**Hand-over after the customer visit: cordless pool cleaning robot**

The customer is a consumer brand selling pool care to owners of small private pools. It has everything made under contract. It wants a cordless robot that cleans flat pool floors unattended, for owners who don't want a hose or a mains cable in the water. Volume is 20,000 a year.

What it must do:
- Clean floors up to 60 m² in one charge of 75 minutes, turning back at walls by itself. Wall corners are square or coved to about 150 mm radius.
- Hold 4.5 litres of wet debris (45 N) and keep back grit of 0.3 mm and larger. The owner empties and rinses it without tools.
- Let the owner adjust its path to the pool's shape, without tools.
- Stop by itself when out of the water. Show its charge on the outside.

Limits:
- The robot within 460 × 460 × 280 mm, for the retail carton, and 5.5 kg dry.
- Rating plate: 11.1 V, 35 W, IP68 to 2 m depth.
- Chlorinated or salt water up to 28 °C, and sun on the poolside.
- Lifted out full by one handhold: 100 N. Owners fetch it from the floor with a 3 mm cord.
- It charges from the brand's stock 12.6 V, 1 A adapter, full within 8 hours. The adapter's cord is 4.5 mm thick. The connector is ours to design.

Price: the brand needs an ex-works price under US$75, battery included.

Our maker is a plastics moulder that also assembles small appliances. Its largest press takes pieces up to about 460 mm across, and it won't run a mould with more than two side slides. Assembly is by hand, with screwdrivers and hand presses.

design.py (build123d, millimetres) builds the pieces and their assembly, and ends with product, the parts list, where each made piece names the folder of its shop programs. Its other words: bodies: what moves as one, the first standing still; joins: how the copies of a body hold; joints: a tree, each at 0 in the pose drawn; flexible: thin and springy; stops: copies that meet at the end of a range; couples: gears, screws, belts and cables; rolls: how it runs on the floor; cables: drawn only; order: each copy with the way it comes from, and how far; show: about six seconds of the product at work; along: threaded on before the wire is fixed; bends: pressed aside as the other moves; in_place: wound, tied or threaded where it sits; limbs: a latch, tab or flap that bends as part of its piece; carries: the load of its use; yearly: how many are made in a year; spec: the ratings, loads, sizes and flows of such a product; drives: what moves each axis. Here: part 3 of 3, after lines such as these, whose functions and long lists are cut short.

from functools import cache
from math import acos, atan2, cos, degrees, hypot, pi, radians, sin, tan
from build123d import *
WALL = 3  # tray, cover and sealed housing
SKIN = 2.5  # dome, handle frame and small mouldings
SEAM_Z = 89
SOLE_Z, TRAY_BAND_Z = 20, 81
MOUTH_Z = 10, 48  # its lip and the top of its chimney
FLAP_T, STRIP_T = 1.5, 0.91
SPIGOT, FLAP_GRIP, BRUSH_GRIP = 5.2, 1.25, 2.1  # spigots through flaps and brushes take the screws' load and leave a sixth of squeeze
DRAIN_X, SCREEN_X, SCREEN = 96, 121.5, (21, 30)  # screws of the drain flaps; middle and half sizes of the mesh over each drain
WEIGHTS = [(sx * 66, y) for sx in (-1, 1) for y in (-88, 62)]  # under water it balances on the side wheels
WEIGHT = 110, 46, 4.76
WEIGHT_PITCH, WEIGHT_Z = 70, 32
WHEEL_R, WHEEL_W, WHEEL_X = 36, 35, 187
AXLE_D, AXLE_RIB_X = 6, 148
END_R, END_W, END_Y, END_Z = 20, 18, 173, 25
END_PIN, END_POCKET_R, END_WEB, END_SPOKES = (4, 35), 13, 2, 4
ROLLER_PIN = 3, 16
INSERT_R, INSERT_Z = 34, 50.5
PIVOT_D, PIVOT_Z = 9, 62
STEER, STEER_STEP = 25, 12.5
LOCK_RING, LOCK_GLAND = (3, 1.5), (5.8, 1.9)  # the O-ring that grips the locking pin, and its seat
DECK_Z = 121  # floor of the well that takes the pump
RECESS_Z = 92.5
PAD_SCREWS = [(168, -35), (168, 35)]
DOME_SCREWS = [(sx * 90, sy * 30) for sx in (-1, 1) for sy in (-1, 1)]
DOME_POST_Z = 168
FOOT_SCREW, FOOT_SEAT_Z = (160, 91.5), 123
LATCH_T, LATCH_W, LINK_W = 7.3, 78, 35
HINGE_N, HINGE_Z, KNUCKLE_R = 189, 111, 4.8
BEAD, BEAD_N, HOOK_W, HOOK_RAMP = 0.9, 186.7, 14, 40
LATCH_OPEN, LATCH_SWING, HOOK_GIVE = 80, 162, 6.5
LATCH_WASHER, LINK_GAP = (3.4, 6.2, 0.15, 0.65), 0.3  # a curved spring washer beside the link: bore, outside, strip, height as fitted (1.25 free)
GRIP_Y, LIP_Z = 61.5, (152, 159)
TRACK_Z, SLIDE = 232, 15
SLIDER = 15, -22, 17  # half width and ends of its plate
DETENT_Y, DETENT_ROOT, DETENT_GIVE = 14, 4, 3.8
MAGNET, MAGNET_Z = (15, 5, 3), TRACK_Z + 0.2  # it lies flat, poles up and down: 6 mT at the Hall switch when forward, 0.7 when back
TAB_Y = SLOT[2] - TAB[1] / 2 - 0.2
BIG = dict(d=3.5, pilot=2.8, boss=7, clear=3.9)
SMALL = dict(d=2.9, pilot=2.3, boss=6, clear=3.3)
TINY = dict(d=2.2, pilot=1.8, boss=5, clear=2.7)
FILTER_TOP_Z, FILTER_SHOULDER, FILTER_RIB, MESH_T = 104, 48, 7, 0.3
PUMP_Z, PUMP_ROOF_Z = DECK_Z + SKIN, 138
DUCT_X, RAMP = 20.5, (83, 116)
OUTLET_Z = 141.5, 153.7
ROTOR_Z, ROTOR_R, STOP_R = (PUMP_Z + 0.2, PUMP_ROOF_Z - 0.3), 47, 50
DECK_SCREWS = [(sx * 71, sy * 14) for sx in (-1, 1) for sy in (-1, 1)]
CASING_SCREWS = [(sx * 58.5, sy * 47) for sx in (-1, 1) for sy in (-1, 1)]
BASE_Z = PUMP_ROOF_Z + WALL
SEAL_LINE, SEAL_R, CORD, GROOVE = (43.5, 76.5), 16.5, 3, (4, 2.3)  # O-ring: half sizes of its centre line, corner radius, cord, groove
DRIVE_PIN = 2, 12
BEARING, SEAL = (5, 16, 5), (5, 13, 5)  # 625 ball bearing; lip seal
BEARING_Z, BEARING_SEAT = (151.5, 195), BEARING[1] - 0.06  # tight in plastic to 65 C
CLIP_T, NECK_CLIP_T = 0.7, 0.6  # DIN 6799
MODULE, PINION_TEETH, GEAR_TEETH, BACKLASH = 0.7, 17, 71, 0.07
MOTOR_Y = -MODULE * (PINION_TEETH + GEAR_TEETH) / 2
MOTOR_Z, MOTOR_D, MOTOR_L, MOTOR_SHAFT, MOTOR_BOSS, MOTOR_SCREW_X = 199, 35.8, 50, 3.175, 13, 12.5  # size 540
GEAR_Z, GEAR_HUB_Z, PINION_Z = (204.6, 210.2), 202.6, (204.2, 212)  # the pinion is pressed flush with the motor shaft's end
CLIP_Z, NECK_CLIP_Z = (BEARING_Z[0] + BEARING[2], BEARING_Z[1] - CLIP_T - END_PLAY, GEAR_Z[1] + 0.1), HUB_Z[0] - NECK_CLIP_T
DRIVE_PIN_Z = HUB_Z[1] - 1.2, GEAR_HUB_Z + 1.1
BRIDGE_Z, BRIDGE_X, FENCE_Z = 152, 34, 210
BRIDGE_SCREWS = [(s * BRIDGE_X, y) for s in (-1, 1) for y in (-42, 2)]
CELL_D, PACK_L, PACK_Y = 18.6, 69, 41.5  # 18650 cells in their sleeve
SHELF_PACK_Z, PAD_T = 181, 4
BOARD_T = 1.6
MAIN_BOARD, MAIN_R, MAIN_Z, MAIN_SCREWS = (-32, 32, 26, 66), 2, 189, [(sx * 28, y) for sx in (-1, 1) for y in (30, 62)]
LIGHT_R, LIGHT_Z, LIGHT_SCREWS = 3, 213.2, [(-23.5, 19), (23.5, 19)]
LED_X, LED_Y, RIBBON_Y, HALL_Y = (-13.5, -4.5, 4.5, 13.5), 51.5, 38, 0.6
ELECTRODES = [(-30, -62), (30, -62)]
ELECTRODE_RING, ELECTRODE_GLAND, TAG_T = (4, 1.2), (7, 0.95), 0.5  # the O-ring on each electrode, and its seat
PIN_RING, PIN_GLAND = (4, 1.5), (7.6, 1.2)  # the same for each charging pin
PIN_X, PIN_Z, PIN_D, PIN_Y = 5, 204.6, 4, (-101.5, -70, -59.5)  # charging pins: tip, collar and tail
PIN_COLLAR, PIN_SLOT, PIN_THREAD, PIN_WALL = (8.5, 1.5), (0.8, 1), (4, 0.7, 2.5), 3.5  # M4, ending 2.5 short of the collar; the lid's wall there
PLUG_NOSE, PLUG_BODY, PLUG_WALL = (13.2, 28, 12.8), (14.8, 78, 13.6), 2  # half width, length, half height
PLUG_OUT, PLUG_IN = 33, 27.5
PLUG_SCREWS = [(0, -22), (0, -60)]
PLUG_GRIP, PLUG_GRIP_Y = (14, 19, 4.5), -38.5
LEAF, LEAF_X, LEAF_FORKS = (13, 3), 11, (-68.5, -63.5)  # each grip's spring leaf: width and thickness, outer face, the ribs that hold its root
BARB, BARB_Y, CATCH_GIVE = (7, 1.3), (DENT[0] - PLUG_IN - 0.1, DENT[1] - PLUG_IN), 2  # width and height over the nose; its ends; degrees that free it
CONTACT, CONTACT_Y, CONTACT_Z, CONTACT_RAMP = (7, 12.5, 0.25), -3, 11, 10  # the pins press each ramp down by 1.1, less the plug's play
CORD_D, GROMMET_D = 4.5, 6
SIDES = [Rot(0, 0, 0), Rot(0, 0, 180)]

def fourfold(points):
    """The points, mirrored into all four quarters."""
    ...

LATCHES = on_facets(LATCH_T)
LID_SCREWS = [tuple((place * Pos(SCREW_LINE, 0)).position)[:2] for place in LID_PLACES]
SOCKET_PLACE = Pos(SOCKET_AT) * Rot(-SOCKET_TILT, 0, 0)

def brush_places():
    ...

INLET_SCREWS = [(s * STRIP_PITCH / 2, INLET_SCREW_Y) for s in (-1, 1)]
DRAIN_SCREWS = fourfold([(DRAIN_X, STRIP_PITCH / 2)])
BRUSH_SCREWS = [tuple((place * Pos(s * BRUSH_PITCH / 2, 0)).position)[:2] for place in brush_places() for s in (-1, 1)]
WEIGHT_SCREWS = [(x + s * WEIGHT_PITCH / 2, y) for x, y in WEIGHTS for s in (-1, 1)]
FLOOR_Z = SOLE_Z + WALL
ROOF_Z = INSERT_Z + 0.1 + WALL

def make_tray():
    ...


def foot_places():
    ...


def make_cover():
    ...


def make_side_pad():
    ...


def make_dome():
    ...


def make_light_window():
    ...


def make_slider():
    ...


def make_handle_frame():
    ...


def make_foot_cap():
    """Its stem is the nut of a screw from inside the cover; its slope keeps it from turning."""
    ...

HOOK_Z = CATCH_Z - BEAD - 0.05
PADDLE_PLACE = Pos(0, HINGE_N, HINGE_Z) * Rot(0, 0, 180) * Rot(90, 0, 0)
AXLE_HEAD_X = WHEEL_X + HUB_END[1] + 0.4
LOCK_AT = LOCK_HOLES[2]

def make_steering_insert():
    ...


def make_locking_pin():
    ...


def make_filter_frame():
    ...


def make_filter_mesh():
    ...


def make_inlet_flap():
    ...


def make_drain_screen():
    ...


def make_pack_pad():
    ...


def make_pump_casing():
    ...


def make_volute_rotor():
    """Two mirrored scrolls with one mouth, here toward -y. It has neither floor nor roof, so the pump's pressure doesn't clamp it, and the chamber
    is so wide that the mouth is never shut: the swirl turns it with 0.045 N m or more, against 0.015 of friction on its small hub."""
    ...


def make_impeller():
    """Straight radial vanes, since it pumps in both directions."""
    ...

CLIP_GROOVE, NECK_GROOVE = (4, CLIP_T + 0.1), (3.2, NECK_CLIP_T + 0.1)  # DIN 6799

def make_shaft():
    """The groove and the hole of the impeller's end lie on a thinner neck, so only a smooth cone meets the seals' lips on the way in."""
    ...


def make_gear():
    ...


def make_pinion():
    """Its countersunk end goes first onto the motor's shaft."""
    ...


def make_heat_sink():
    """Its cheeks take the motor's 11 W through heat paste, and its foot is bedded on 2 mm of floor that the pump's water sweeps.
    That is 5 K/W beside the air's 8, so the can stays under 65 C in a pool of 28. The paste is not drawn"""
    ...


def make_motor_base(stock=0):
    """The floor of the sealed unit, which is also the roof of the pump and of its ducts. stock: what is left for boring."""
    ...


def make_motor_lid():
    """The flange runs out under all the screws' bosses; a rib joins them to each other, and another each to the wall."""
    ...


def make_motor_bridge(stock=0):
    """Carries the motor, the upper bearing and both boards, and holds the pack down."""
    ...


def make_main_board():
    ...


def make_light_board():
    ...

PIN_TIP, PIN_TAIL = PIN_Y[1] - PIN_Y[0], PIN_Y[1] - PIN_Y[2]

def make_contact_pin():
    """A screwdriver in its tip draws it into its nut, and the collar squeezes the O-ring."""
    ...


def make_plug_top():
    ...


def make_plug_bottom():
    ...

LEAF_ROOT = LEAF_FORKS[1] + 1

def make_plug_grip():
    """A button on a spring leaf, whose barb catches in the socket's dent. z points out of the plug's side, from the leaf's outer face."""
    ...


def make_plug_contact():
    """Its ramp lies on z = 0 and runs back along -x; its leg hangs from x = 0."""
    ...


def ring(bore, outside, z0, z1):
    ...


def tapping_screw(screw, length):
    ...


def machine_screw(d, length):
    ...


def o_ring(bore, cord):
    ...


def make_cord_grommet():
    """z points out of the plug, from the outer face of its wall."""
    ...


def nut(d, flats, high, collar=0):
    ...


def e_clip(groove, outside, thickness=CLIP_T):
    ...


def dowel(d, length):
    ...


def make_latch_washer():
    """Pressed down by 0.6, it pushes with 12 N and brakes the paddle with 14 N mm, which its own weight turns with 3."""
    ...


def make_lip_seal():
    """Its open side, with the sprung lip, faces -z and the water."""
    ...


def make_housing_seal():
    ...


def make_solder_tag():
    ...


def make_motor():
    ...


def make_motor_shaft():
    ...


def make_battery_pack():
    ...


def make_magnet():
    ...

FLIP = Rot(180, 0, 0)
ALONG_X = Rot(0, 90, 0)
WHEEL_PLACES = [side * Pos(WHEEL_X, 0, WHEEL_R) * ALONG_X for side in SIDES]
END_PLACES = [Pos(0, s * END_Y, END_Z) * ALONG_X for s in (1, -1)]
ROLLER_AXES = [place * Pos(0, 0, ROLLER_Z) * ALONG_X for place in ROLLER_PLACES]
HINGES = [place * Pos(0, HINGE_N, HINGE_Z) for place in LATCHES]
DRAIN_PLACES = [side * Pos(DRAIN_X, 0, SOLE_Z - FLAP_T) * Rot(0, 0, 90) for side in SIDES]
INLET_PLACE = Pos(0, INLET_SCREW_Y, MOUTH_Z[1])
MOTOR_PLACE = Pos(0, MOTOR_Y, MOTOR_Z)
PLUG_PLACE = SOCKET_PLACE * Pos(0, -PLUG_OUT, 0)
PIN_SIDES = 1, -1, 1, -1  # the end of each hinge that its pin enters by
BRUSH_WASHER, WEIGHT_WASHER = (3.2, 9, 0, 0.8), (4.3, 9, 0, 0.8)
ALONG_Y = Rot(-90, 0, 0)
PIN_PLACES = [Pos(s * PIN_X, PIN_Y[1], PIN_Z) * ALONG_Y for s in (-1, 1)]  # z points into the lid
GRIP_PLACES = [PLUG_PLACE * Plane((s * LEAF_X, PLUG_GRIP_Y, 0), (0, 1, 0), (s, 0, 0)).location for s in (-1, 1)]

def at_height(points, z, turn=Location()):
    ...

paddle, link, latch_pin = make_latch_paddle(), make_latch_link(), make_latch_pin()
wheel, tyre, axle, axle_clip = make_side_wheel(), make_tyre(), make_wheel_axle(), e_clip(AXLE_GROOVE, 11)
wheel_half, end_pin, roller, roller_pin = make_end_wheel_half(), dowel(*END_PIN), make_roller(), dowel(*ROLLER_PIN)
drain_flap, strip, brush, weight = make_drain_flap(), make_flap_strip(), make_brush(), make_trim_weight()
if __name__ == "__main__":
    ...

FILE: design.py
    pad, cap, seal, shaft_clip, contact_pin = make_side_pad(), make_foot_cap(), make_lip_seal(), e_clip(CLIP_GROOVE[0], 9), make_contact_pin()
    inner_ring, outer_ring = ring(BEARING[0], 8.5, 0, BEARING[2]), ring(8.6, BEARING[1], 0, BEARING[2])
    big, small, long, tiny = tapping_screw(BIG, 13), tapping_screw(SMALL, 9.5), tapping_screw(SMALL, 13), tapping_screw(TINY, 6.5)
    motor_screw, locknut, washer = machine_screw(3, 6), nut(4, 7, 3.2, 1.8), ring(*BRUSH_WASHER)
    electrode, electrode_ring, tag = machine_screw(4, 10), o_ring(*ELECTRODE_RING), make_solder_tag()
    screen, weight_washer, latch_washer, drive_pin = make_drain_screen(), ring(*WEIGHT_WASHER), make_latch_washer(), dowel(*DRIVE_PIN)
    grip, contact, pin_ring = make_plug_grip(), make_plug_contact(), o_ring(*PIN_RING)
    assembly = Compound(children=[
        Location() * make_tray(),  # Tray-1
        *[place * wheel for place in WHEEL_PLACES],  # Side wheel
        *[place * tyre for place in WHEEL_PLACES],  # Tyre

        *[place * Pos(0, 0, AXLE_HEAD_X - WHEEL_X) * axle for place in WHEEL_PLACES],  # Wheel axle
        *[place * Pos(0, 0, AXLE_RIB_X - WHEEL_X - CLIP_T) * axle_clip for place in WHEEL_PLACES],  # Axle clip
        *[place * turn * wheel_half for place in END_PLACES for turn in (Location(), Rot(0, 180, 0))],  # End wheel half
        *[place * Pos(0, 0, -END_PIN[1] / 2) * end_pin for place in END_PLACES],  # End wheel pin
        *[place * roller for place in ROLLER_AXES],  # Roller
        *[place * Pos(0, 0, -ROLLER_PIN[1] / 2) * roller_pin for place in ROLLER_AXES],  # Roller pin
        Location() * make_steering_insert(),  # Steering insert-1
        Pos(0, END_Y, PIVOT_Z + 0.2) * ring(4.3, 12, 0, 1),  # Pivot washer-1
        Pos(0, END_Y, PIVOT_Z + 1.2) * big,  # Pivot screw-1
        Pos(*LOCK_AT, INSERT_Z - LOCK_GLAND[1] + LOCK_RING[1] / 2) * o_ring(*LOCK_RING),  # Lock ring-1
        Pos(*LOCK_AT, ROOF_Z) * make_locking_pin(),  # Locking pin-1
        INLET_PLACE * make_inlet_flap(),  # Inlet flap-1
        *[place * drain_flap for place in DRAIN_PLACES],  # Drain flap
        *[side * Pos(SCREEN_X, 0, FLOOR_Z - MESH_T) * screen for side in SIDES],  # Drain screen
        *[place * strip for place in [INLET_PLACE * Pos(0, 0, FLAP_GRIP)] + [p * Pos(0, 0, FLAP_T - FLAP_GRIP - STRIP_T) for p in DRAIN_PLACES]],  # Flap strip
        *[place * small for place in at_height(INLET_SCREWS, MOUTH_Z[1] + FLAP_GRIP + STRIP_T) + at_height(DRAIN_SCREWS, SOLE_Z - FLAP_GRIP - STRIP_T, FLIP)],  # Flap screw
        *[place * brush for place in brush_places()],  # Brush
        *[place * washer for place in at_height(BRUSH_SCREWS, SOLE_Z - BRUSH_GRIP, FLIP)],  # Brush washer
        *[place * small for place in at_height(BRUSH_SCREWS, SOLE_Z - BRUSH_GRIP - BRUSH_WASHER[3], FLIP)],  # Brush screw
        *[place * weight for place in at_height(WEIGHTS, WEIGHT_Z)],  # Trim weight
        *[place * weight_washer for place in at_height(WEIGHT_SCREWS, WEIGHT_Z + WEIGHT[2])],  # Weight washer
        *[place * big for place in at_height(WEIGHT_SCREWS, WEIGHT_Z + WEIGHT[2] + WEIGHT_WASHER[3])],  # Weight screw
        Location() * make_filter_frame(),  # Filter frame-1
        Location() * make_filter_mesh(),  # Filter mesh-1
        Location() * make_cover(),  # Cover-1
        *[place * PADDLE_PLACE * paddle for place in LATCHES],  # Latch paddle
        *[place * Pos(-LINK_GAP, 0, 0) * Plane.YZ.location * link for place in HINGES],  # Latch link
        *[place * Pos(LINK_W / 2 - LINK_GAP, 0, 0) * ALONG_X * latch_washer for place in HINGES],  # Latch washer
        *[place * Rot(0, 90 * s, 0) * latch_pin for place, s in zip(HINGES, PIN_SIDES)],  # Latch pin
        *[side * pad for side in SIDES],  # Side pad
        *[place * small for place in at_height(fourfold(PAD_SCREWS), RECESS_Z - WALL, FLIP)],  # Pad screw
        Location() * make_pump_casing(),  # Pump casing-1
        *[place * big for place in at_height(DECK_SCREWS, PUMP_Z) + at_height(CASING_SCREWS, BASE_Z)],  # Pump screw
        Location() * make_volute_rotor(),  # Volute rotor-1
        Location() * make_impeller(),  # Impeller-1
        Pos(0, 0, NECK_CLIP_Z) * Rot(0, 0, 180) * e_clip(NECK_GROOVE[0], 7, NECK_CLIP_T),  # Impeller clip-1
        *[Pos(0, -DRIVE_PIN[1] / 2, z) * ALONG_Y * drive_pin for z in DRIVE_PIN_Z],  # Drive pin
        Location() * make_shaft(),  # Shaft-1
        *[Pos(0, 0, z) * Rot(0, 0, 180) * shaft_clip for z in CLIP_Z],  # Shaft clip
        *[Pos(0, 0, z) * inner_ring for z in BEARING_Z],  # Bearing inner ring
        *[Pos(0, 0, z) * outer_ring for z in BEARING_Z],  # Bearing outer ring
        *[Pos(0, 0, BASE_Z + k * SEAL[2]) * seal for k in range(2)],  # Lip seal
        Location() * make_gear(),  # Gear-1
        Pos(0, MOTOR_Y, PINION_Z[1]) * Rot(0, 0, 90) * FLIP * make_pinion(),  # Pinion-1
        MOTOR_PLACE * make_motor(),  # Motor-1
        MOTOR_PLACE * make_motor_shaft(),  # Motor shaft-1
        *[MOTOR_PLACE * Pos(s * MOTOR_SCREW_X, 0, WALL) * motor_screw for s in (-1, 1)],  # Motor screw
        Location() * make_motor_base(),  # Motor base-1
        Location() * make_heat_sink(),  # Heat sink-1
        Location() * make_motor_bridge(),  # Motor bridge-1
        *[place * big for place in at_height(BRIDGE_SCREWS, BRIDGE_Z + SKIN)],  # Bridge screw
        Pos(0, PACK_Y, BASE_Z) * make_battery_pack(),  # Battery pack-1
        Pos(0, PACK_Y, SHELF_PACK_Z - PAD_T) * make_pack_pad(),  # Pack pad-1
        Pos(0, 0, MAIN_Z) * make_main_board(),  # Main board-1
        Pos(0, 0, LIGHT_Z) * make_light_board(),  # Light board-1
        *[place * tiny for place in at_height(MAIN_SCREWS, MAIN_Z + BOARD_T) + at_height(LIGHT_SCREWS, LIGHT_Z + BOARD_T)],  # Board screw
        *[place * electrode for place in at_height(ELECTRODES, PUMP_ROOF_Z, FLIP)],  # Water electrode
        *[place * electrode_ring for place in at_height(ELECTRODES, PUMP_ROOF_Z + ELECTRODE_GLAND[1] / 2)],  # Electrode seal
        *[place * tag for place in at_height(ELECTRODES, BASE_Z, Rot(0, 0, 90))],  # Solder tag
        *[place * locknut for place in at_height(ELECTRODES, BASE_Z + TAG_T)],  # Electrode nut
        Pos(0, 0, BASE_Z + GROOVE[1] / 2) * make_housing_seal(),  # Housing seal-1
        Location() * make_motor_lid(),  # Motor lid-1
        *[place * long for place in at_height(LID_SCREWS, PUMP_ROOF_Z, FLIP)],  # Lid screw
        *[place * FLIP * contact_pin for place in PIN_PLACES],  # Contact pin
        *[place * Pos(0, 0, PIN_GLAND[1] / 2) * pin_ring for place in PIN_PLACES],  # Pin seal
        *[place * Pos(0, 0, PIN_WALL) * Rot(0, 0, 90) * tag for place in PIN_PLACES],  # Pin tag
        *[place * Pos(0, 0, PIN_WALL + TAG_T) * locknut for place in PIN_PLACES],  # Pin nut
        Location() * make_dome(),  # Dome-1
        *[place * big for place in at_height(DOME_SCREWS, DOME_POST_Z - SKIN, FLIP)],  # Dome screw
        Location() * make_light_window(),  # Light window-1
        Location() * make_slider(),  # Slider-1
        Pos(0, TAB_Y, MAGNET_Z) * make_magnet(),  # Magnet-1
        Location() * make_handle_frame(),  # Handle frame-1
        *[place * big for place in at_height(fourfold([FOOT_SCREW]), FOOT_SEAT_Z - SKIN, FLIP)],  # Foot screw
        *[place * cap for place in foot_places()],  # Foot cap
        PLUG_PLACE * make_plug_top(),  # Plug top-1
        PLUG_PLACE * make_plug_bottom(),  # Plug bottom-1
        *[place * grip for place in GRIP_PLACES],  # Plug grip
        *[PLUG_PLACE * Pos(s * PIN_X, CONTACT_Y, CONTACT_Z) * Rot(0, 0, 90) * Rot(0, CONTACT_RAMP, 0) * contact for s in (-1, 1)],  # Plug contact
        PLUG_PLACE * Pos(0, -PLUG_BODY[1], 0) * Rot(90, 0, 0) * make_cord_grommet(),  # Cord grommet-1
        *[PLUG_PLACE * place * small for place in at_height(PLUG_SCREWS, -2, FLIP)],  # Plug screw
    ])


# ---------------------------------------------------------------- product

GREY, PURPLE, BLACK, DARK = "#aeaaa8 plastic", "#4f3ca6 plastic", "#262626 plastic", "#3c3c3c plastic"
X, Y, Z, BELOW = [1, 0, 0], [0, 1, 0], [0, 0, 1], [0, 0, -1]


def made(name, material, finish, **more):
    return {name: {"folder": name.lower().replace(" ", "_"), "material": material, "finish": finish, **more}}


def stainless(size, *names):
    return {name: {"bought": size, "material": "stainless steel 316", "finish": "stainless steel"} for name in names}


def copies(name, first, last=None):
    """Name-1 to Name-first, or Name-first to Name-last."""
    return [f"{name}-{k}" for k in (range(1, first + 1) if last is None else range(first, last + 1))]


def point(place, *local):
    return [round(v, 3) for v in (place * Pos(*local or (0, 0, 0))).position]


def way(place, *local):
    return [round(v, 5) for v in (place * Pos(*local)).position - place.position]


def put(names, source=Z, travel=30):
    return {"put": [names] if isinstance(names, str) else names, "from": source, "travel": travel}


def group(name, first, *steps):
    return {"group": name, "steps": [{"put": [first]}, *steps]}


def hinge(name, on, at, axis, **more):
    return {"name": name, "type": "hinge", "on": on, "moves": name, "at": at, "axis": axis, **more}


def slide(name, on, at, axis, travel, **more):
    return {"name": name, "type": "slide", "on": on, "moves": name, "at": at, "axis": axis, "range": travel, **more}


def lead(d, colour, *points, body="cover"):
    """A wire through points, each with its direction."""
    return {"d": d, "finish": f"{colour} plastic", "through": [[body, list(at), list(heading)] for at, heading in points]}


# Plugs on the main board; those of the charging leads and the ribbon go in last, and stand outside the light board.
# The long leads run outside the bridge's fence and end at the board's sides, clear of the gear
PACK_PLUG, MOTOR_PLUG, CHARGE_PLUG, WATER_PLUG, LIGHT_PLUG = (25, 46), (-25, 51), (-26, 38), (26, 36.8), (10, 62)
PLUG_Z = MAIN_Z + BOARD_T
TALL_PLUG_Z, LOW_PLUG_Z = PLUG_Z + 16.5, PLUG_Z + 8  # tops of the mated JST VH and PH plugs
RATIO, RUN = GEAR_TEETH / PINION_TEETH, 250
PLUG_WAY = way(SOCKET_PLACE, 0, -1, 0)
LATCH_NAMES = [f"latch {k}" for k in range(1, 5)]
ROLLER_NAMES = [f"roller {k}" for k in range(1, 9)]
DETENTS = {"right detent": 1, "left detent": -1}
CATCHES = ["left catch", "right catch"]
SIDE_NAMES, END_NAMES = ["right wheel", "left wheel"], ["front wheel", "rear wheel"]
MOTOR = "small brushed DC motor 540, 12 V, 9000 rpm, 25 W"
FIXED_ON_COVER = {
    "Cover": 1, "Latch link": 4, "Latch washer": 4, "Latch pin": 4, "Side pad": 2, "Pad screw": 4, "Pump casing": 1, "Pump screw": 8, "Bearing outer ring": 2,
    "Lip seal": 2, "Motor": 1, "Motor screw": 2, "Motor base": 1, "Heat sink": 1, "Motor bridge": 1, "Bridge screw": 4, "Battery pack": 1, "Pack pad": 1,
    "Main board": 1, "Light board": 1, "Board screw": 6, "Water electrode": 2, "Electrode seal": 2, "Solder tag": 2, "Electrode nut": 2, "Housing seal": 1,
    "Motor lid": 1, "Lid screw": len(LID_SCREWS), "Contact pin": 2, "Pin seal": 2, "Pin tag": 2, "Pin nut": 2, "Dome": 1, "Dome screw": 4, "Light window": 1,
    "Handle frame": 1, "Foot screw": 4, "Foot cap": 4,
}
STAINLESS = "stainless steel 316", "stainless steel"

product = {
    "name": "Cordless pool cleaning robot",
    "yearly": 20000,
    "pieces": {
        # Shell
        **made("Tray", "ABS", BLACK), **made("Cover", "ASA", GREY), **made("Dome", "ASA", GREY), **made("Side pad", "ASA", DARK),
        **made("Handle frame", "ASA", PURPLE), **made("Foot cap", "ASA", PURPLE), **made("Slider", "acetal (POM)", BLACK), **made("Light window", "PC", "clear"),
        **made("Latch paddle", "acetal (POM)", GREY), **made("Latch link", "acetal (POM)", GREY), **made("Latch pin", *STAINLESS),
        # Running gear
        **made("Side wheel", "PP", DARK), **made("Tyre", "TPE", "#3c3c3c rubber"), **made("Wheel axle", *STAINLESS),
        **made("End wheel half", "acetal (POM)", PURPLE), **made("Roller", "acetal (POM)", PURPLE),
        **made("Steering insert", "ABS", BLACK), **made("Locking pin", "acetal (POM)", PURPLE), **made("Trim weight", "mild steel S235", "dark grey paint"),
        # The water's way
        **made("Brush", "TPE", "black rubber"), **made("Inlet flap", "silicone", "grey rubber"), **made("Drain flap", "silicone", "black rubber"),
        **made("Flap strip", *STAINLESS), **made("Filter frame", "PP", "white plastic"),
        **made("Pump casing", "ABS", BLACK), **made("Volute rotor", "acetal (POM)", "white plastic"), **made("Impeller", "PP-GF30", BLACK),
        # Power unit and plug
        **made("Shaft", *STAINLESS), **made("Gear", "acetal (POM)", "white plastic"), **made("Pinion", "brass C360", "brass"),
        **made("Heat sink", "aluminium A380", "aluminium"),
        **made("Motor base", "ABS", BLACK), **made("Motor lid", "PC", "clear"), **made("Motor bridge", "PA6-GF30", BLACK), **made("Pack pad", "foam", "black foam"),
        **made("Main board", "FR4", "green"), **made("Light board", "FR4", "green"),
        **made("Contact pin", *STAINLESS,
               threads=[{"male": True, "d": PIN_THREAD[0], "pitch": PIN_THREAD[1], "from": [0, 0, PIN_TAIL], "to": [0, 0, -PIN_THREAD[2]]}]),
        **made("Plug top", "ABS", DARK), **made("Plug bottom", "ABS", DARK), **made("Plug grip", "ABS", DARK),
        **made("Plug contact", "phosphor bronze", "nickel", flexible=True),
        # Bought
        "Motor": {"bought": MOTOR, "material": "steel", "finish": "zinc steel", "grams": 158,
                  "threads": [{"male": False, "d": 3, "pitch": 0.5, "from": [s * MOTOR_SCREW_X, 0, 0], "to": [s * MOTOR_SCREW_X, 0, -3]} for s in (-1, 1)]},
        "Motor shaft": {"bought": MOTOR, "material": "steel", "finish": "steel", "grams": 1},
        "Battery pack": {"bought": "lithium-ion battery pack 3S2P 18650, 11.1 V 4000 mAh, with protection board and thermistor",
                         "finish": "blue plastic", "grams": 290},
        "Filter mesh": {"bought": "woven stainless filter mesh, 250 micrometres", "material": "stainless steel 316", "finish": "stainless steel", "grams": 32},
        "Drain screen": {"bought": "woven stainless filter mesh, 250 micrometres, cut to 42 x 60", "material": "stainless steel 316", "finish": "stainless steel",
                         "grams": 1.3},
        "Bearing inner ring": {"bought": "BEARING 625"}, "Bearing outer ring": {"bought": "BEARING 625"},
        # The room between the two lips is filled with silicone grease
        "Lip seal": {"bought": "rotary shaft seal 5 x 13 x 5, type A, FKM, with stainless spring", "material": "rubber FKM", "finish": "black rubber", "grams": 1.5},
        "Housing seal": {"bought": "O-ring 140 x 3, silicone", "material": "silicone", "finish": "red rubber", "grams": 4},
        "Electrode seal": {"bought": "ORING 4x1.2", "material": "rubber EPDM", "finish": "black rubber"},
        "Pin seal": {"bought": "ORING 4x1.5", "material": "rubber EPDM", "finish": "black rubber"},
        "Lock ring": {"bought": "ORING 3x1.5", "material": "rubber EPDM", "finish": "black rubber"},
        "Cord grommet": {"bought": "rubber grommet for a 4.5 cord in a 6 hole, 2 wall", "material": "rubber EPDM", "finish": "black rubber", "grams": 0.2},
        "Magnet": {"bought": "neodymium block magnet 15 x 5 x 3, N42, magnetised through its 3 mm, epoxy coated", "finish": "black paint", "grams": 1.7},
        **{name: {"bought": "solder tag M4", "material": "brass C260", "finish": "tin", "grams": 0.2} for name in ("Solder tag", "Pin tag")},
        "Weight washer": {"bought": "NYLON M4"},  # it keeps the screw's head off the weight's coat
        "Latch washer": {"bought": "curved spring washer 3.4 x 6.2 x 0.15, free height 1.25, 12 N at 0.65", "material": "stainless spring steel 301",
                         "finish": "stainless steel", "grams": 0.03, "flexible": True},
        "Pivot washer": {"bought": "large washer ISO 7093 M4", "material": "stainless steel 316", "finish": "stainless steel", "grams": 0.8},
        "Brush washer": {"bought": "large washer ISO 7093 M3", "material": "stainless steel 316", "finish": "stainless steel", "grams": 0.35},
        **stainless("TAPPING 3.5x13", "Pivot screw", "Weight screw", "Pump screw", "Bridge screw", "Dome screw", "Foot screw"),
        **stainless("TAPPING 2.9x9.5", "Flap screw", "Brush screw", "Pad screw", "Plug screw"),
        **stainless("TAPPING 2.9x13", "Lid screw"), **stainless("TAPPING 2.2x6.5", "Board screw"),
        **stainless("ISO7045 M3x6", "Motor screw"),  # bought with a locking patch, which is not drawn
        **stainless("ISO7045 M4x10", "Water electrode"), **stainless("ISO10511 M4", "Electrode nut", "Pin nut"),
        **stainless("DIN6799 5", "Axle clip"), **stainless("DIN6799 4", "Shaft clip"), **stainless("DIN6799 3.2", "Impeller clip"),
        **stainless("ISO2338 4x35", "End wheel pin"), **stainless("ISO2338 3x16", "Roller pin"), **stainless("ISO2338 2x12", "Drive pin"),
    },
    "bodies": {
        "tray": ["Tray-1"],
        "cover": [copy for name, count in FIXED_ON_COVER.items() for copy in copies(name, count)],
        **{name: [f"Side wheel-{k}", f"Tyre-{k}"] for k, name in enumerate(SIDE_NAMES, 1)},
        **{name: copies("End wheel half", 2 * k - 1, 2 * k) for k, name in enumerate(END_NAMES, 1)},
        **{name: [f"Roller-{k}"] for k, name in enumerate(ROLLER_NAMES, 1)},
        **{name: [f"Latch paddle-{k}"] for k, name in enumerate(LATCH_NAMES, 1)},
        "steering": ["Steering insert-1", "Pivot washer-1", "Pivot screw-1", "End wheel pin-1", "Lock ring-1"],
        "steering lock": ["Locking pin-1"],
        "impeller": ["Shaft-1", "Impeller-1", "Impeller clip-1", "Gear-1", *copies("Drive pin", 2), *copies("Shaft clip", 3), *copies("Bearing inner ring", 2)],
        "motor": ["Motor shaft-1", "Pinion-1"],
        "volute": ["Volute rotor-1"],
        "switch": ["Slider-1", "Magnet-1"],
        "plug": ["Plug top-1", "Plug bottom-1", "Cord grommet-1", *copies("Plug grip", 2), *copies("Plug contact", 2), *copies("Plug screw", 2)],
    },
    "joins": [
        *[[f"Tyre-{k}", f"Side wheel-{k}", "overmould"] for k in (1, 2)], *[[f"Axle clip-{k}", f"Wheel axle-{k}", "snap"] for k in (1, 2)],
        *[[*copies("End wheel half", k, k + 1), "weld"] for k in (1, 3)],  # by ultrasound, on a ridge that is not drawn
        ["End wheel pin-1", "Steering insert-1", "snap"], ["End wheel pin-2", "Tray-1", "snap"], *[[pin, "Tray-1", "snap"] for pin in copies("Roller pin", 8)],
        ["Filter frame-1", "Filter mesh-1", "overmould"], ["Filter frame-1", "Tray-1", "rests"], *[[screen, "Tray-1", "glue"] for screen in copies("Drain screen", 2)],
        *[[pin, "Cover-1", "press"] for pin in copies("Latch pin", 4)],
        # Seals and bearings are pressed to a shoulder; the shaft's clips keep both bearings in, and the lower bearing keeps the seals in
        *[[seal, "Motor base-1", "press"] for seal in copies("Lip seal", 2)],
        ["Bearing outer ring-1", "Motor base-1", "press"], ["Bearing outer ring-2", "Motor bridge-1", "press"],
        *[[clip, "Shaft-1", "snap"] for clip in copies("Shaft clip", 3) + ["Impeller clip-1"]], ["Pinion-1", "Motor shaft-1", "press"],
        ["Heat sink-1", "Motor base-1", "glue"],  # with heat-conducting silicone
        ["Pack pad-1", "Motor bridge-1", "glue"], ["Light window-1", "Dome-1", "glue"], ["Magnet-1", "Slider-1", "press"],
        *[[strip, "Plug top-1", "glue"] for strip in copies("Plug contact", 2)],
    ],
    "joints": [
        slide("cover", "tray", [0, 0, SEAM_Z], Z, [0, 80], comes_out=True, holds_by="hand", after={name: LATCH_OPEN for name in LATCH_NAMES}),
        hinge("impeller", "cover", [0, 0, BEARING_Z[0]], Z),
        hinge("motor", "cover", point(MOTOR_PLACE), Z),
        hinge("volute", "cover", [0, 0, ROTOR_Z[0]], Z, range=[0, 180], holds_by="load"),
        slide("switch", "cover", [0, 0, TRACK_Z], Y, [-SLIDE, 0], holds_by=["Slider-1", "Dome-1"], after={name: DETENT_GIVE for name in DETENTS}),
        slide("plug", "cover", point(PLUG_PLACE), PLUG_WAY, [-PLUG_OUT - PLUG_IN, 100], comes_out=True, holds_by=["Plug grip-1", "Dome-1"],
              after=dict.fromkeys(CATCHES, CATCH_GIVE)),
        # A latch stays shut by its hooks, and open at any angle by its spring washer
        *[hinge(name, "cover", point(place), way(place, 1, 0, 0), range=[0, LATCH_SWING], holds_by=[f"Latch paddle-{k}", "Tray-1"], after={f"hooks {k}": HOOK_GIVE})
          for k, (name, place) in enumerate(zip(LATCH_NAMES, HINGES), 1)],
        hinge("steering", "tray", [0, END_Y, INSERT_Z], Z, range=[-STEER, STEER], holds_by=["Locking pin-1", "Tray-1"], after={"steering lock": 14}),
        slide("steering lock", "steering", [*LOCK_AT, ROOF_Z], Z, [0, 14], comes_out=True, holds_by=["Lock ring-1", "Locking pin-1"]),
        *[hinge(name, "tray", point(place), X) for name, place in zip(SIDE_NAMES, WHEEL_PLACES)],
        *[hinge(name, on, point(place), X) for name, on, place in zip(END_NAMES, ("steering", "tray"), END_PLACES)],
        *[hinge(name, "tray", point(place), way(place, 0, 0, 1)) for name, place in zip(ROLLER_NAMES, ROLLER_AXES)],
    ],
    "stops": [
        *[{"joint": "volute", "at": at, "between": ["Volute rotor-1", "Pump casing-1"]} for at in (0, 180)],
        *[{"joint": "switch", "at": at, "between": ["Slider-1", "Handle frame-1"]} for at in (-SLIDE, 0)],
        *[{"joint": "steering", "at": at, "between": ["Steering insert-1", "Tray-1"]} for at in (-STEER, STEER)],
    ],
    "couples": [{"follows": "motor", "drive": "impeller", "ratio": -RATIO, "between": ["Pinion-1", "Gear-1"]}],
    # At 11.1 V the motor gives 0.034 N m at 6200 rpm and 3.2 A; the pump takes 2.6 A, and the controller chops at 5 A when it starts.
    # The swirl turns the volute, and the jet moves the robot.
    "drives": [{"joint": "impeller", "by": ["Motor-1", "Motor shaft-1"], "rated": 0.13, "peak": 0.21, "speed": 8900}],
    # It stands on its side wheels; on a slope it only rocks over to the lower end wheel.
    "rolls": {"along": Y, "wheels": [[name, f"Tyre-{k}"] for k, name in enumerate(SIDE_NAMES, 1)]},
    "limbs": [
        *[{"name": name, "of": "Slider-1", "box": [[s * SLIDER[0] - 2.6, DETENT_ROOT + 1, TRACK_Z - 1], [s * SLIDER[0] + 2.6, SLIDER[2] + 1, TRACK_Z + 3]],
           "at": [s * (SLIDER[0] - 1.1), DETENT_ROOT + 1, TRACK_Z + 1], "axis": [0, 0, s], "range": [0, DETENT_GIVE]} for name, s in DETENTS.items()],
        {"name": "inlet flap", "of": "Inlet flap-1", "box": [[-80, -40, -1], [80, -7, 3]],
         "at": point(INLET_PLACE, 0, -7, FLAP_T), "axis": [-1, 0, 0], "range": [0, 50]},
        *[{"name": f"drain flap {k}", "of": f"Drain flap-{k}", "box": [[-35, -50, -1], [35, -5.5, 3]],
           "at": point(place, 0, -5.5, 0), "axis": way(place, 1, 0, 0), "range": [0, 20]} for k, place in enumerate(DRAIN_PLACES, 1)],
        *[{"name": name, "of": f"Plug grip-{k}", "box": [[LEAF_ROOT - PLUG_GRIP_Y, -12, -4], [25, 12, 10]],
           "at": point(place, LEAF_ROOT - PLUG_GRIP_Y, 0, -LEAF[1] / 2), "axis": way(place, 0, 1, 0), "range": [0, CATCH_GIVE]}
          for k, (name, place) in enumerate(zip(CATCHES, GRIP_PLACES), 1)],
        *[{"name": f"hooks {k}", "of": f"Latch paddle-{k}", "box": [[-LATCH_W, HOOK_Z - HINGE_Z - 3, -7], [LATCH_W, HOOK_Z - HINGE_Z + BEAD + 0.5, 4.6]],
           "at": point(place, 0, HINGE_N + 4.6, HOOK_Z - 0.7), "axis": way(place, 1, 0, 0), "range": [0, HOOK_GIVE]} for k, place in enumerate(LATCHES, 1)],
    ],
    "bends": [[f"Plug contact-{k}", f"Contact pin-{k}"] for k in (1, 2)],
    # Rails: VBAT, 11.1 V and 2.6 A from the pack, through the slow 5 A fuse; VCHG, 12.6 V and 1 A from the plug, through the charge switch Q7 and Q8;
    # 3.3 V and 30 mA from the main board's regulator, which either of them feeds.
    # Motor: H-bridge Q1 to Q4, by the two leads on J2. Pack and its thermistor: J1. Charging pins: J3. Water electrodes: J4, to an analogue input.
    # Magnetic switch and four lights: the light board, by the ribbon on J5. Wall sensor: accelerometer U3 on the main board.
    # The controller drives the bridge only while the slider is back, off the Hall switch, and the electrodes are wet.
    # It charges only while they are dry and the pack is between 0 and 45 C.
    "cables": [
        *[lead(1.8, colour, ((PACK_L / 2 + 0.9, y, 166), Z), ((36.8, y, 182), Z), ((35, y, 205), Z), ((30, y, 212), (-1, 0, 0)),
               ((PACK_PLUG[0], y, TALL_PLUG_Z), BELOW), ((PACK_PLUG[0], y, PLUG_Z), BELOW))
          for colour, y in (("red", PACK_PLUG[1] - 4), ("black", PACK_PLUG[1]), ("white", PACK_PLUG[1] + 4))],
        # The motor's leads leave between the heat sink's cheeks
        *[lead(1.8, colour, ((s * 11.8, MOTOR_Y + 1.8, 146.3 - s), Y), ((s * 8.3, MOTOR_Y + 11.5, 146.3 - s), (-0.5 - 0.5 * s, 0.6, 0)),
               ((-15, -9.5, 146.3 - s), (-1, 0, 0)), ((-27, -14, 146.3 - s), (-1, -0.5, 0)), ((-33.5 - s, -17, 155), Z),
               ((-33.5 - s, -13 + s, 190), (0, 0.5, 0.85)), ((-33, 10, 204 - s), Y),
               ((-33.5, 40, 205 - s), (0, 1, 0.2)), ((MOTOR_PLUG[0] - 5, MOTOR_PLUG[1] + 2 * s, 211.5), (1, 0.2, 0)),
               ((MOTOR_PLUG[0], MOTOR_PLUG[1] + 2 * s, TALL_PLUG_Z), BELOW), ((MOTOR_PLUG[0], MOTOR_PLUG[1] + 2 * s, PLUG_Z), BELOW))
          for colour, s in (("red", 1), ("black", -1))],
        # The charging leads are 200 long, so that the lid can lie beside the base while they are plugged in; the spare hangs behind the bridge
        *[lead(1.4, colour, ((s * PIN_X, PIN_Y[1] + PIN_WALL + 1, PIN_Z - 9), BELOW), ((s * 2 - 3, -66, 168), BELOW), ((-14, -66, 156 - s), (-1, 0, 0)),
               ((-26 - s, -65 - s, 170), Z), ((-35.5, -52 - s, 192 + s), (-0.2, 1, 0.3)), ((-36.8, -20, 194 + s), Y), ((-36.5, 22, 195 + s), Y),
               ((CHARGE_PLUG[0] - 5, CHARGE_PLUG[1] - 3 - s, 201.5 + s), (1, 0.6, 0.2)), ((CHARGE_PLUG[0] + s, CHARGE_PLUG[1], LOW_PLUG_Z), BELOW),
               ((CHARGE_PLUG[0] + s, CHARGE_PLUG[1], PLUG_Z), BELOW))
          for colour, s in (("red", 1), ("black", -1))],
        *[lead(1.1, "blue", ((x, y + 9, BASE_Z + 0.8), (0, 0.3, 1)), ((x, y + 6, 160), Z), ((28 + 3 * s, -57.5, 186), (0.6 - 0.5 * s, 0.3, 0.8)),
               ((32.5, -42, 194 + s), Y),
               ((32.5, 15, 196 + s), Y), ((WATER_PLUG[0] + 3 + s, WATER_PLUG[1] - 6, 204 + s), (-0.5, 1, 0.1)),
               ((WATER_PLUG[0] + s, WATER_PLUG[1], LOW_PLUG_Z), BELOW), ((WATER_PLUG[0] + s, WATER_PLUG[1], PLUG_Z), BELOW))
          for s, (x, y) in zip((-1, 1), ELECTRODES)],
        # The ribbon is plugged into the light board before that is screwed down, and has 25 to spare for its other plug
        *[lead(1, "grey", ((x, LIGHT_PLUG[1], PLUG_Z), Z), ((x, LIGHT_PLUG[1], LOW_PLUG_Z), Z), ((x, LIGHT_PLUG[1] - 4, 202.6), (0, -1, 0)), ((x, 46, 195), (0, -1, 0)),
               ((x, RIBBON_Y - 3.5, 194.5), (0, -1, 0)), ((x, RIBBON_Y - 7, 198), Z), ((x, RIBBON_Y - 3.5, 201.5), Y),
               ((x, RIBBON_Y, 205), Z), ((x, RIBBON_Y, LIGHT_Z), Z))
          for x in (LIGHT_PLUG[0] + 2 * k for k in range(-3, 4))],
        *[lead(1.4, colour, *((point(PLUG_PLACE, s * x, y, z), PLUG_WAY)
                              for x, y, z in ((PIN_X, CONTACT_Y - 0.3, 4), (PIN_X, -22, 2.6), (PIN_X, -60, 2.6), (0.8, -69, 0))),
               body="plug") for colour, s in (("red", 1), ("black", -1))],
        lead(CORD_D, "black", (point(PLUG_PLACE, 0, -69, 0), PLUG_WAY), (point(PLUG_PLACE, 0, -84, 0), PLUG_WAY),
             ((0, -260, 218), (0, -0.55, 0.83)), ((0, -269, 246), (0, -0.3, 0.95)), ((0, -283, 275), (0, -0.55, 0.83)), body="plug"),
    ],
    "order": [
        {"put": ["Tray-1"]},
        put(copies("Drain screen", 2), Z, 70), put(copies("Trim weight", 4), Z, 70), put(copies("Weight washer", 8), Z, 70), put(copies("Weight screw", 8), Z, 70),
        put("Inlet flap-1", Z, 50), put("Flap strip-1", Z, 50), put(copies("Flap screw", 2), Z, 50),
        put(copies("Drain flap", 2), BELOW), put(copies("Flap strip", 2, 3), BELOW), put(copies("Flap screw", 3, 6), BELOW),
        put(copies("Brush", 3), BELOW), put(copies("Brush washer", 6), BELOW), put(copies("Brush screw", 6), BELOW),
        *[step for k, place in enumerate(ROLLER_AXES, 1)
          for step in (group(f"roller {k}", f"Roller-{k}", put(f"Roller pin-{k}", way(place, 0, 0, 1), 20)), put(f"@roller {k}", BELOW))],
        *[group(name, f"End wheel half-{2 * k}", put(f"End wheel half-{2 * k - 1}", X, 10), put(f"End wheel pin-{k}", X, 40)) for k, name in enumerate(END_NAMES, 1)],
        put("@rear wheel", BELOW, 45),
        group("steering", "Steering insert-1", put("@front wheel", BELOW, 45), put("Lock ring-1")), put("@steering", BELOW, 55),
        put("Pivot washer-1"), put("Pivot screw-1", Z, 45), put("Locking pin-1", Z, 50),
        *[step for k, (name, s) in enumerate(zip(SIDE_NAMES, (1, -1)), 1)
          for step in (group(name, f"Side wheel-{k}", {"put": [f"Tyre-{k}"], "in_place": "poured"}), put(f"@{name}", [s, 0, 0], 45),
                       put(f"Wheel axle-{k}", [s, 0, 0], 70), put(f"Axle clip-{k}", Z, 60))],

        group("filter", "Filter mesh-1", put("Filter frame-1")), put("@filter"),
        group("shaft", "Shaft-1", put(copies("Shaft clip", 2), X, 15)),
        group("bridge", "Motor bridge-1", put(["Bearing outer ring-2", "Bearing inner ring-2"], BELOW, 55), put(["Motor-1", "Motor shaft-1"], BELOW, 70),
              put(copies("Motor screw", 2)), put("Pinion-1"), put("Pack pad-1", BELOW, 40)),
        group("lid", "Motor lid-1", put(copies("Pin seal", 2), [0, -1, 0]), put(copies("Pin tag", 2), BELOW, 70), put(copies("Pin nut", 2), BELOW, 70),
              put(copies("Contact pin", 2), [0, -1, 0])),
        group("power unit", "Motor base-1", put("Lip seal-1"), put("Lip seal-2"), put(["Bearing outer ring-1", "Bearing inner ring-1"]),
              put(copies("Electrode seal", 2), BELOW), put(copies("Water electrode", 2), BELOW), put(copies("Solder tag", 2)), put(copies("Electrode nut", 2)),
              put("Heat sink-1", Z, 50), put("@shaft", Z, 50), put("Battery pack-1"), put("@bridge", Z, 80), put(copies("Bridge screw", 4), Z, 80),
              put("Drive pin-2", Y, 20), put("Gear-1"), put("Shaft clip-3", X, 40),
              put("Main board-1"), put(copies("Board screw", 4)), put("Light board-1"), put(copies("Board screw", 5, 6)),
              put("Housing seal-1", Z, 90), put("@lid", Z, 90), put(copies("Lid screw", len(LID_SCREWS)), BELOW),
              put("Volute rotor-1", BELOW), put("Drive pin-1", [0, -1, 0], 70), put("Impeller-1", BELOW), put("Impeller clip-1", X, 20)),
        group("slider", "Slider-1", put("Magnet-1", BELOW)),
        group("top", "Cover-1", put(copies("Side pad", 2), Z, 80), put(copies("Pad screw", 4), BELOW),
              put("Pump casing-1", Z, 60), put(copies("Pump screw", 4), Z, 70), put("@power unit", Z, 60), put(copies("Pump screw", 5, 8), Z, 100),
              put("Dome-1", Z, 80), put(copies("Dome screw", 4), BELOW, 100), put("Light window-1"), put("@slider"),
              put("Handle frame-1", Z, 60), put(copies("Foot cap", 4)), put(copies("Foot screw", 4), BELOW, 50)),
        put("@top", Z, 60),
        *[step for k, (place, s) in enumerate(zip(HINGES, PIN_SIDES), 1)
          for step in (put(f"Latch link-{k}", way(place, 0, 1, 0)), {"put": [f"Latch paddle-{k}"], "path": [[0, 0, -BEAD - 0.1], way(place, 0, 30, 0)]},
                       put(f"Latch washer-{k}", way(place, 0, 1, 0)), put(f"Latch pin-{k}", way(place, s, 0, 0), 95))],
        group("plug", "Plug top-1", put(copies("Plug contact", 2), way(PLUG_PLACE, 0, 0, 1)),
              *(put(names, way(PLUG_PLACE, 0, 0, -1)) for names in (copies("Plug grip", 2), "Cord grommet-1", "Plug bottom-1", copies("Plug screw", 2)))),
        put("@plug", PLUG_WAY, 60),
    ],
    "show": [
        {"move": {"steering lock": 14}, "seconds": 0.3},
        {"move": {"steering": STEER_STEP, **dict.fromkeys(DETENTS, DETENT_GIVE)}, "seconds": 0.4},
        {"move": {"steering lock": 0, "switch": -SLIDE}, "seconds": 0.4},
        {"move": dict.fromkeys(DETENTS, 0), "seconds": 0.1},
        {"move": {"impeller": -1080, "inlet flap": 45, "roll": RUN, "front wheel": -round(degrees(RUN / END_R))}, "seconds": 2, "steady": True},
        {"move": {"impeller": -720, "volute": 180}, "seconds": 0.6},
        {"move": {"impeller": 360, "roll": 0, "rear wheel": round(degrees(RUN / END_R))}, "seconds": 2, "steady": True},
        {"move": {"inlet flap": 0}, "seconds": 0.3},
    ],
    "carries": [{"on": ["Tray-1"], "newtons": 45}],  # 4.5 litres of wet debris
    "spec": {"size": [410, None, 248], "grams": 4600, "volts": 11.1, "watts": 35, "ip": 68, "run_hours": 1.25,
             "loads": [{"on": "Handle frame-1", "newtons": 100, "way": Z, "at": [172, 0, LIP_Z[0] + 8]}],  # lifted out by one grip, with water in it
             "flows": [{"of": "water", "bar": 0.1, "in": [0, 0, DECK_Z - 6], "out": [0, s * RAMP[1], sum(OUTLET_Z) / 2], "open": {"volute": at}, "bore": 8}
                       for s, at in ((-1, 0), (1, 180))]},
}
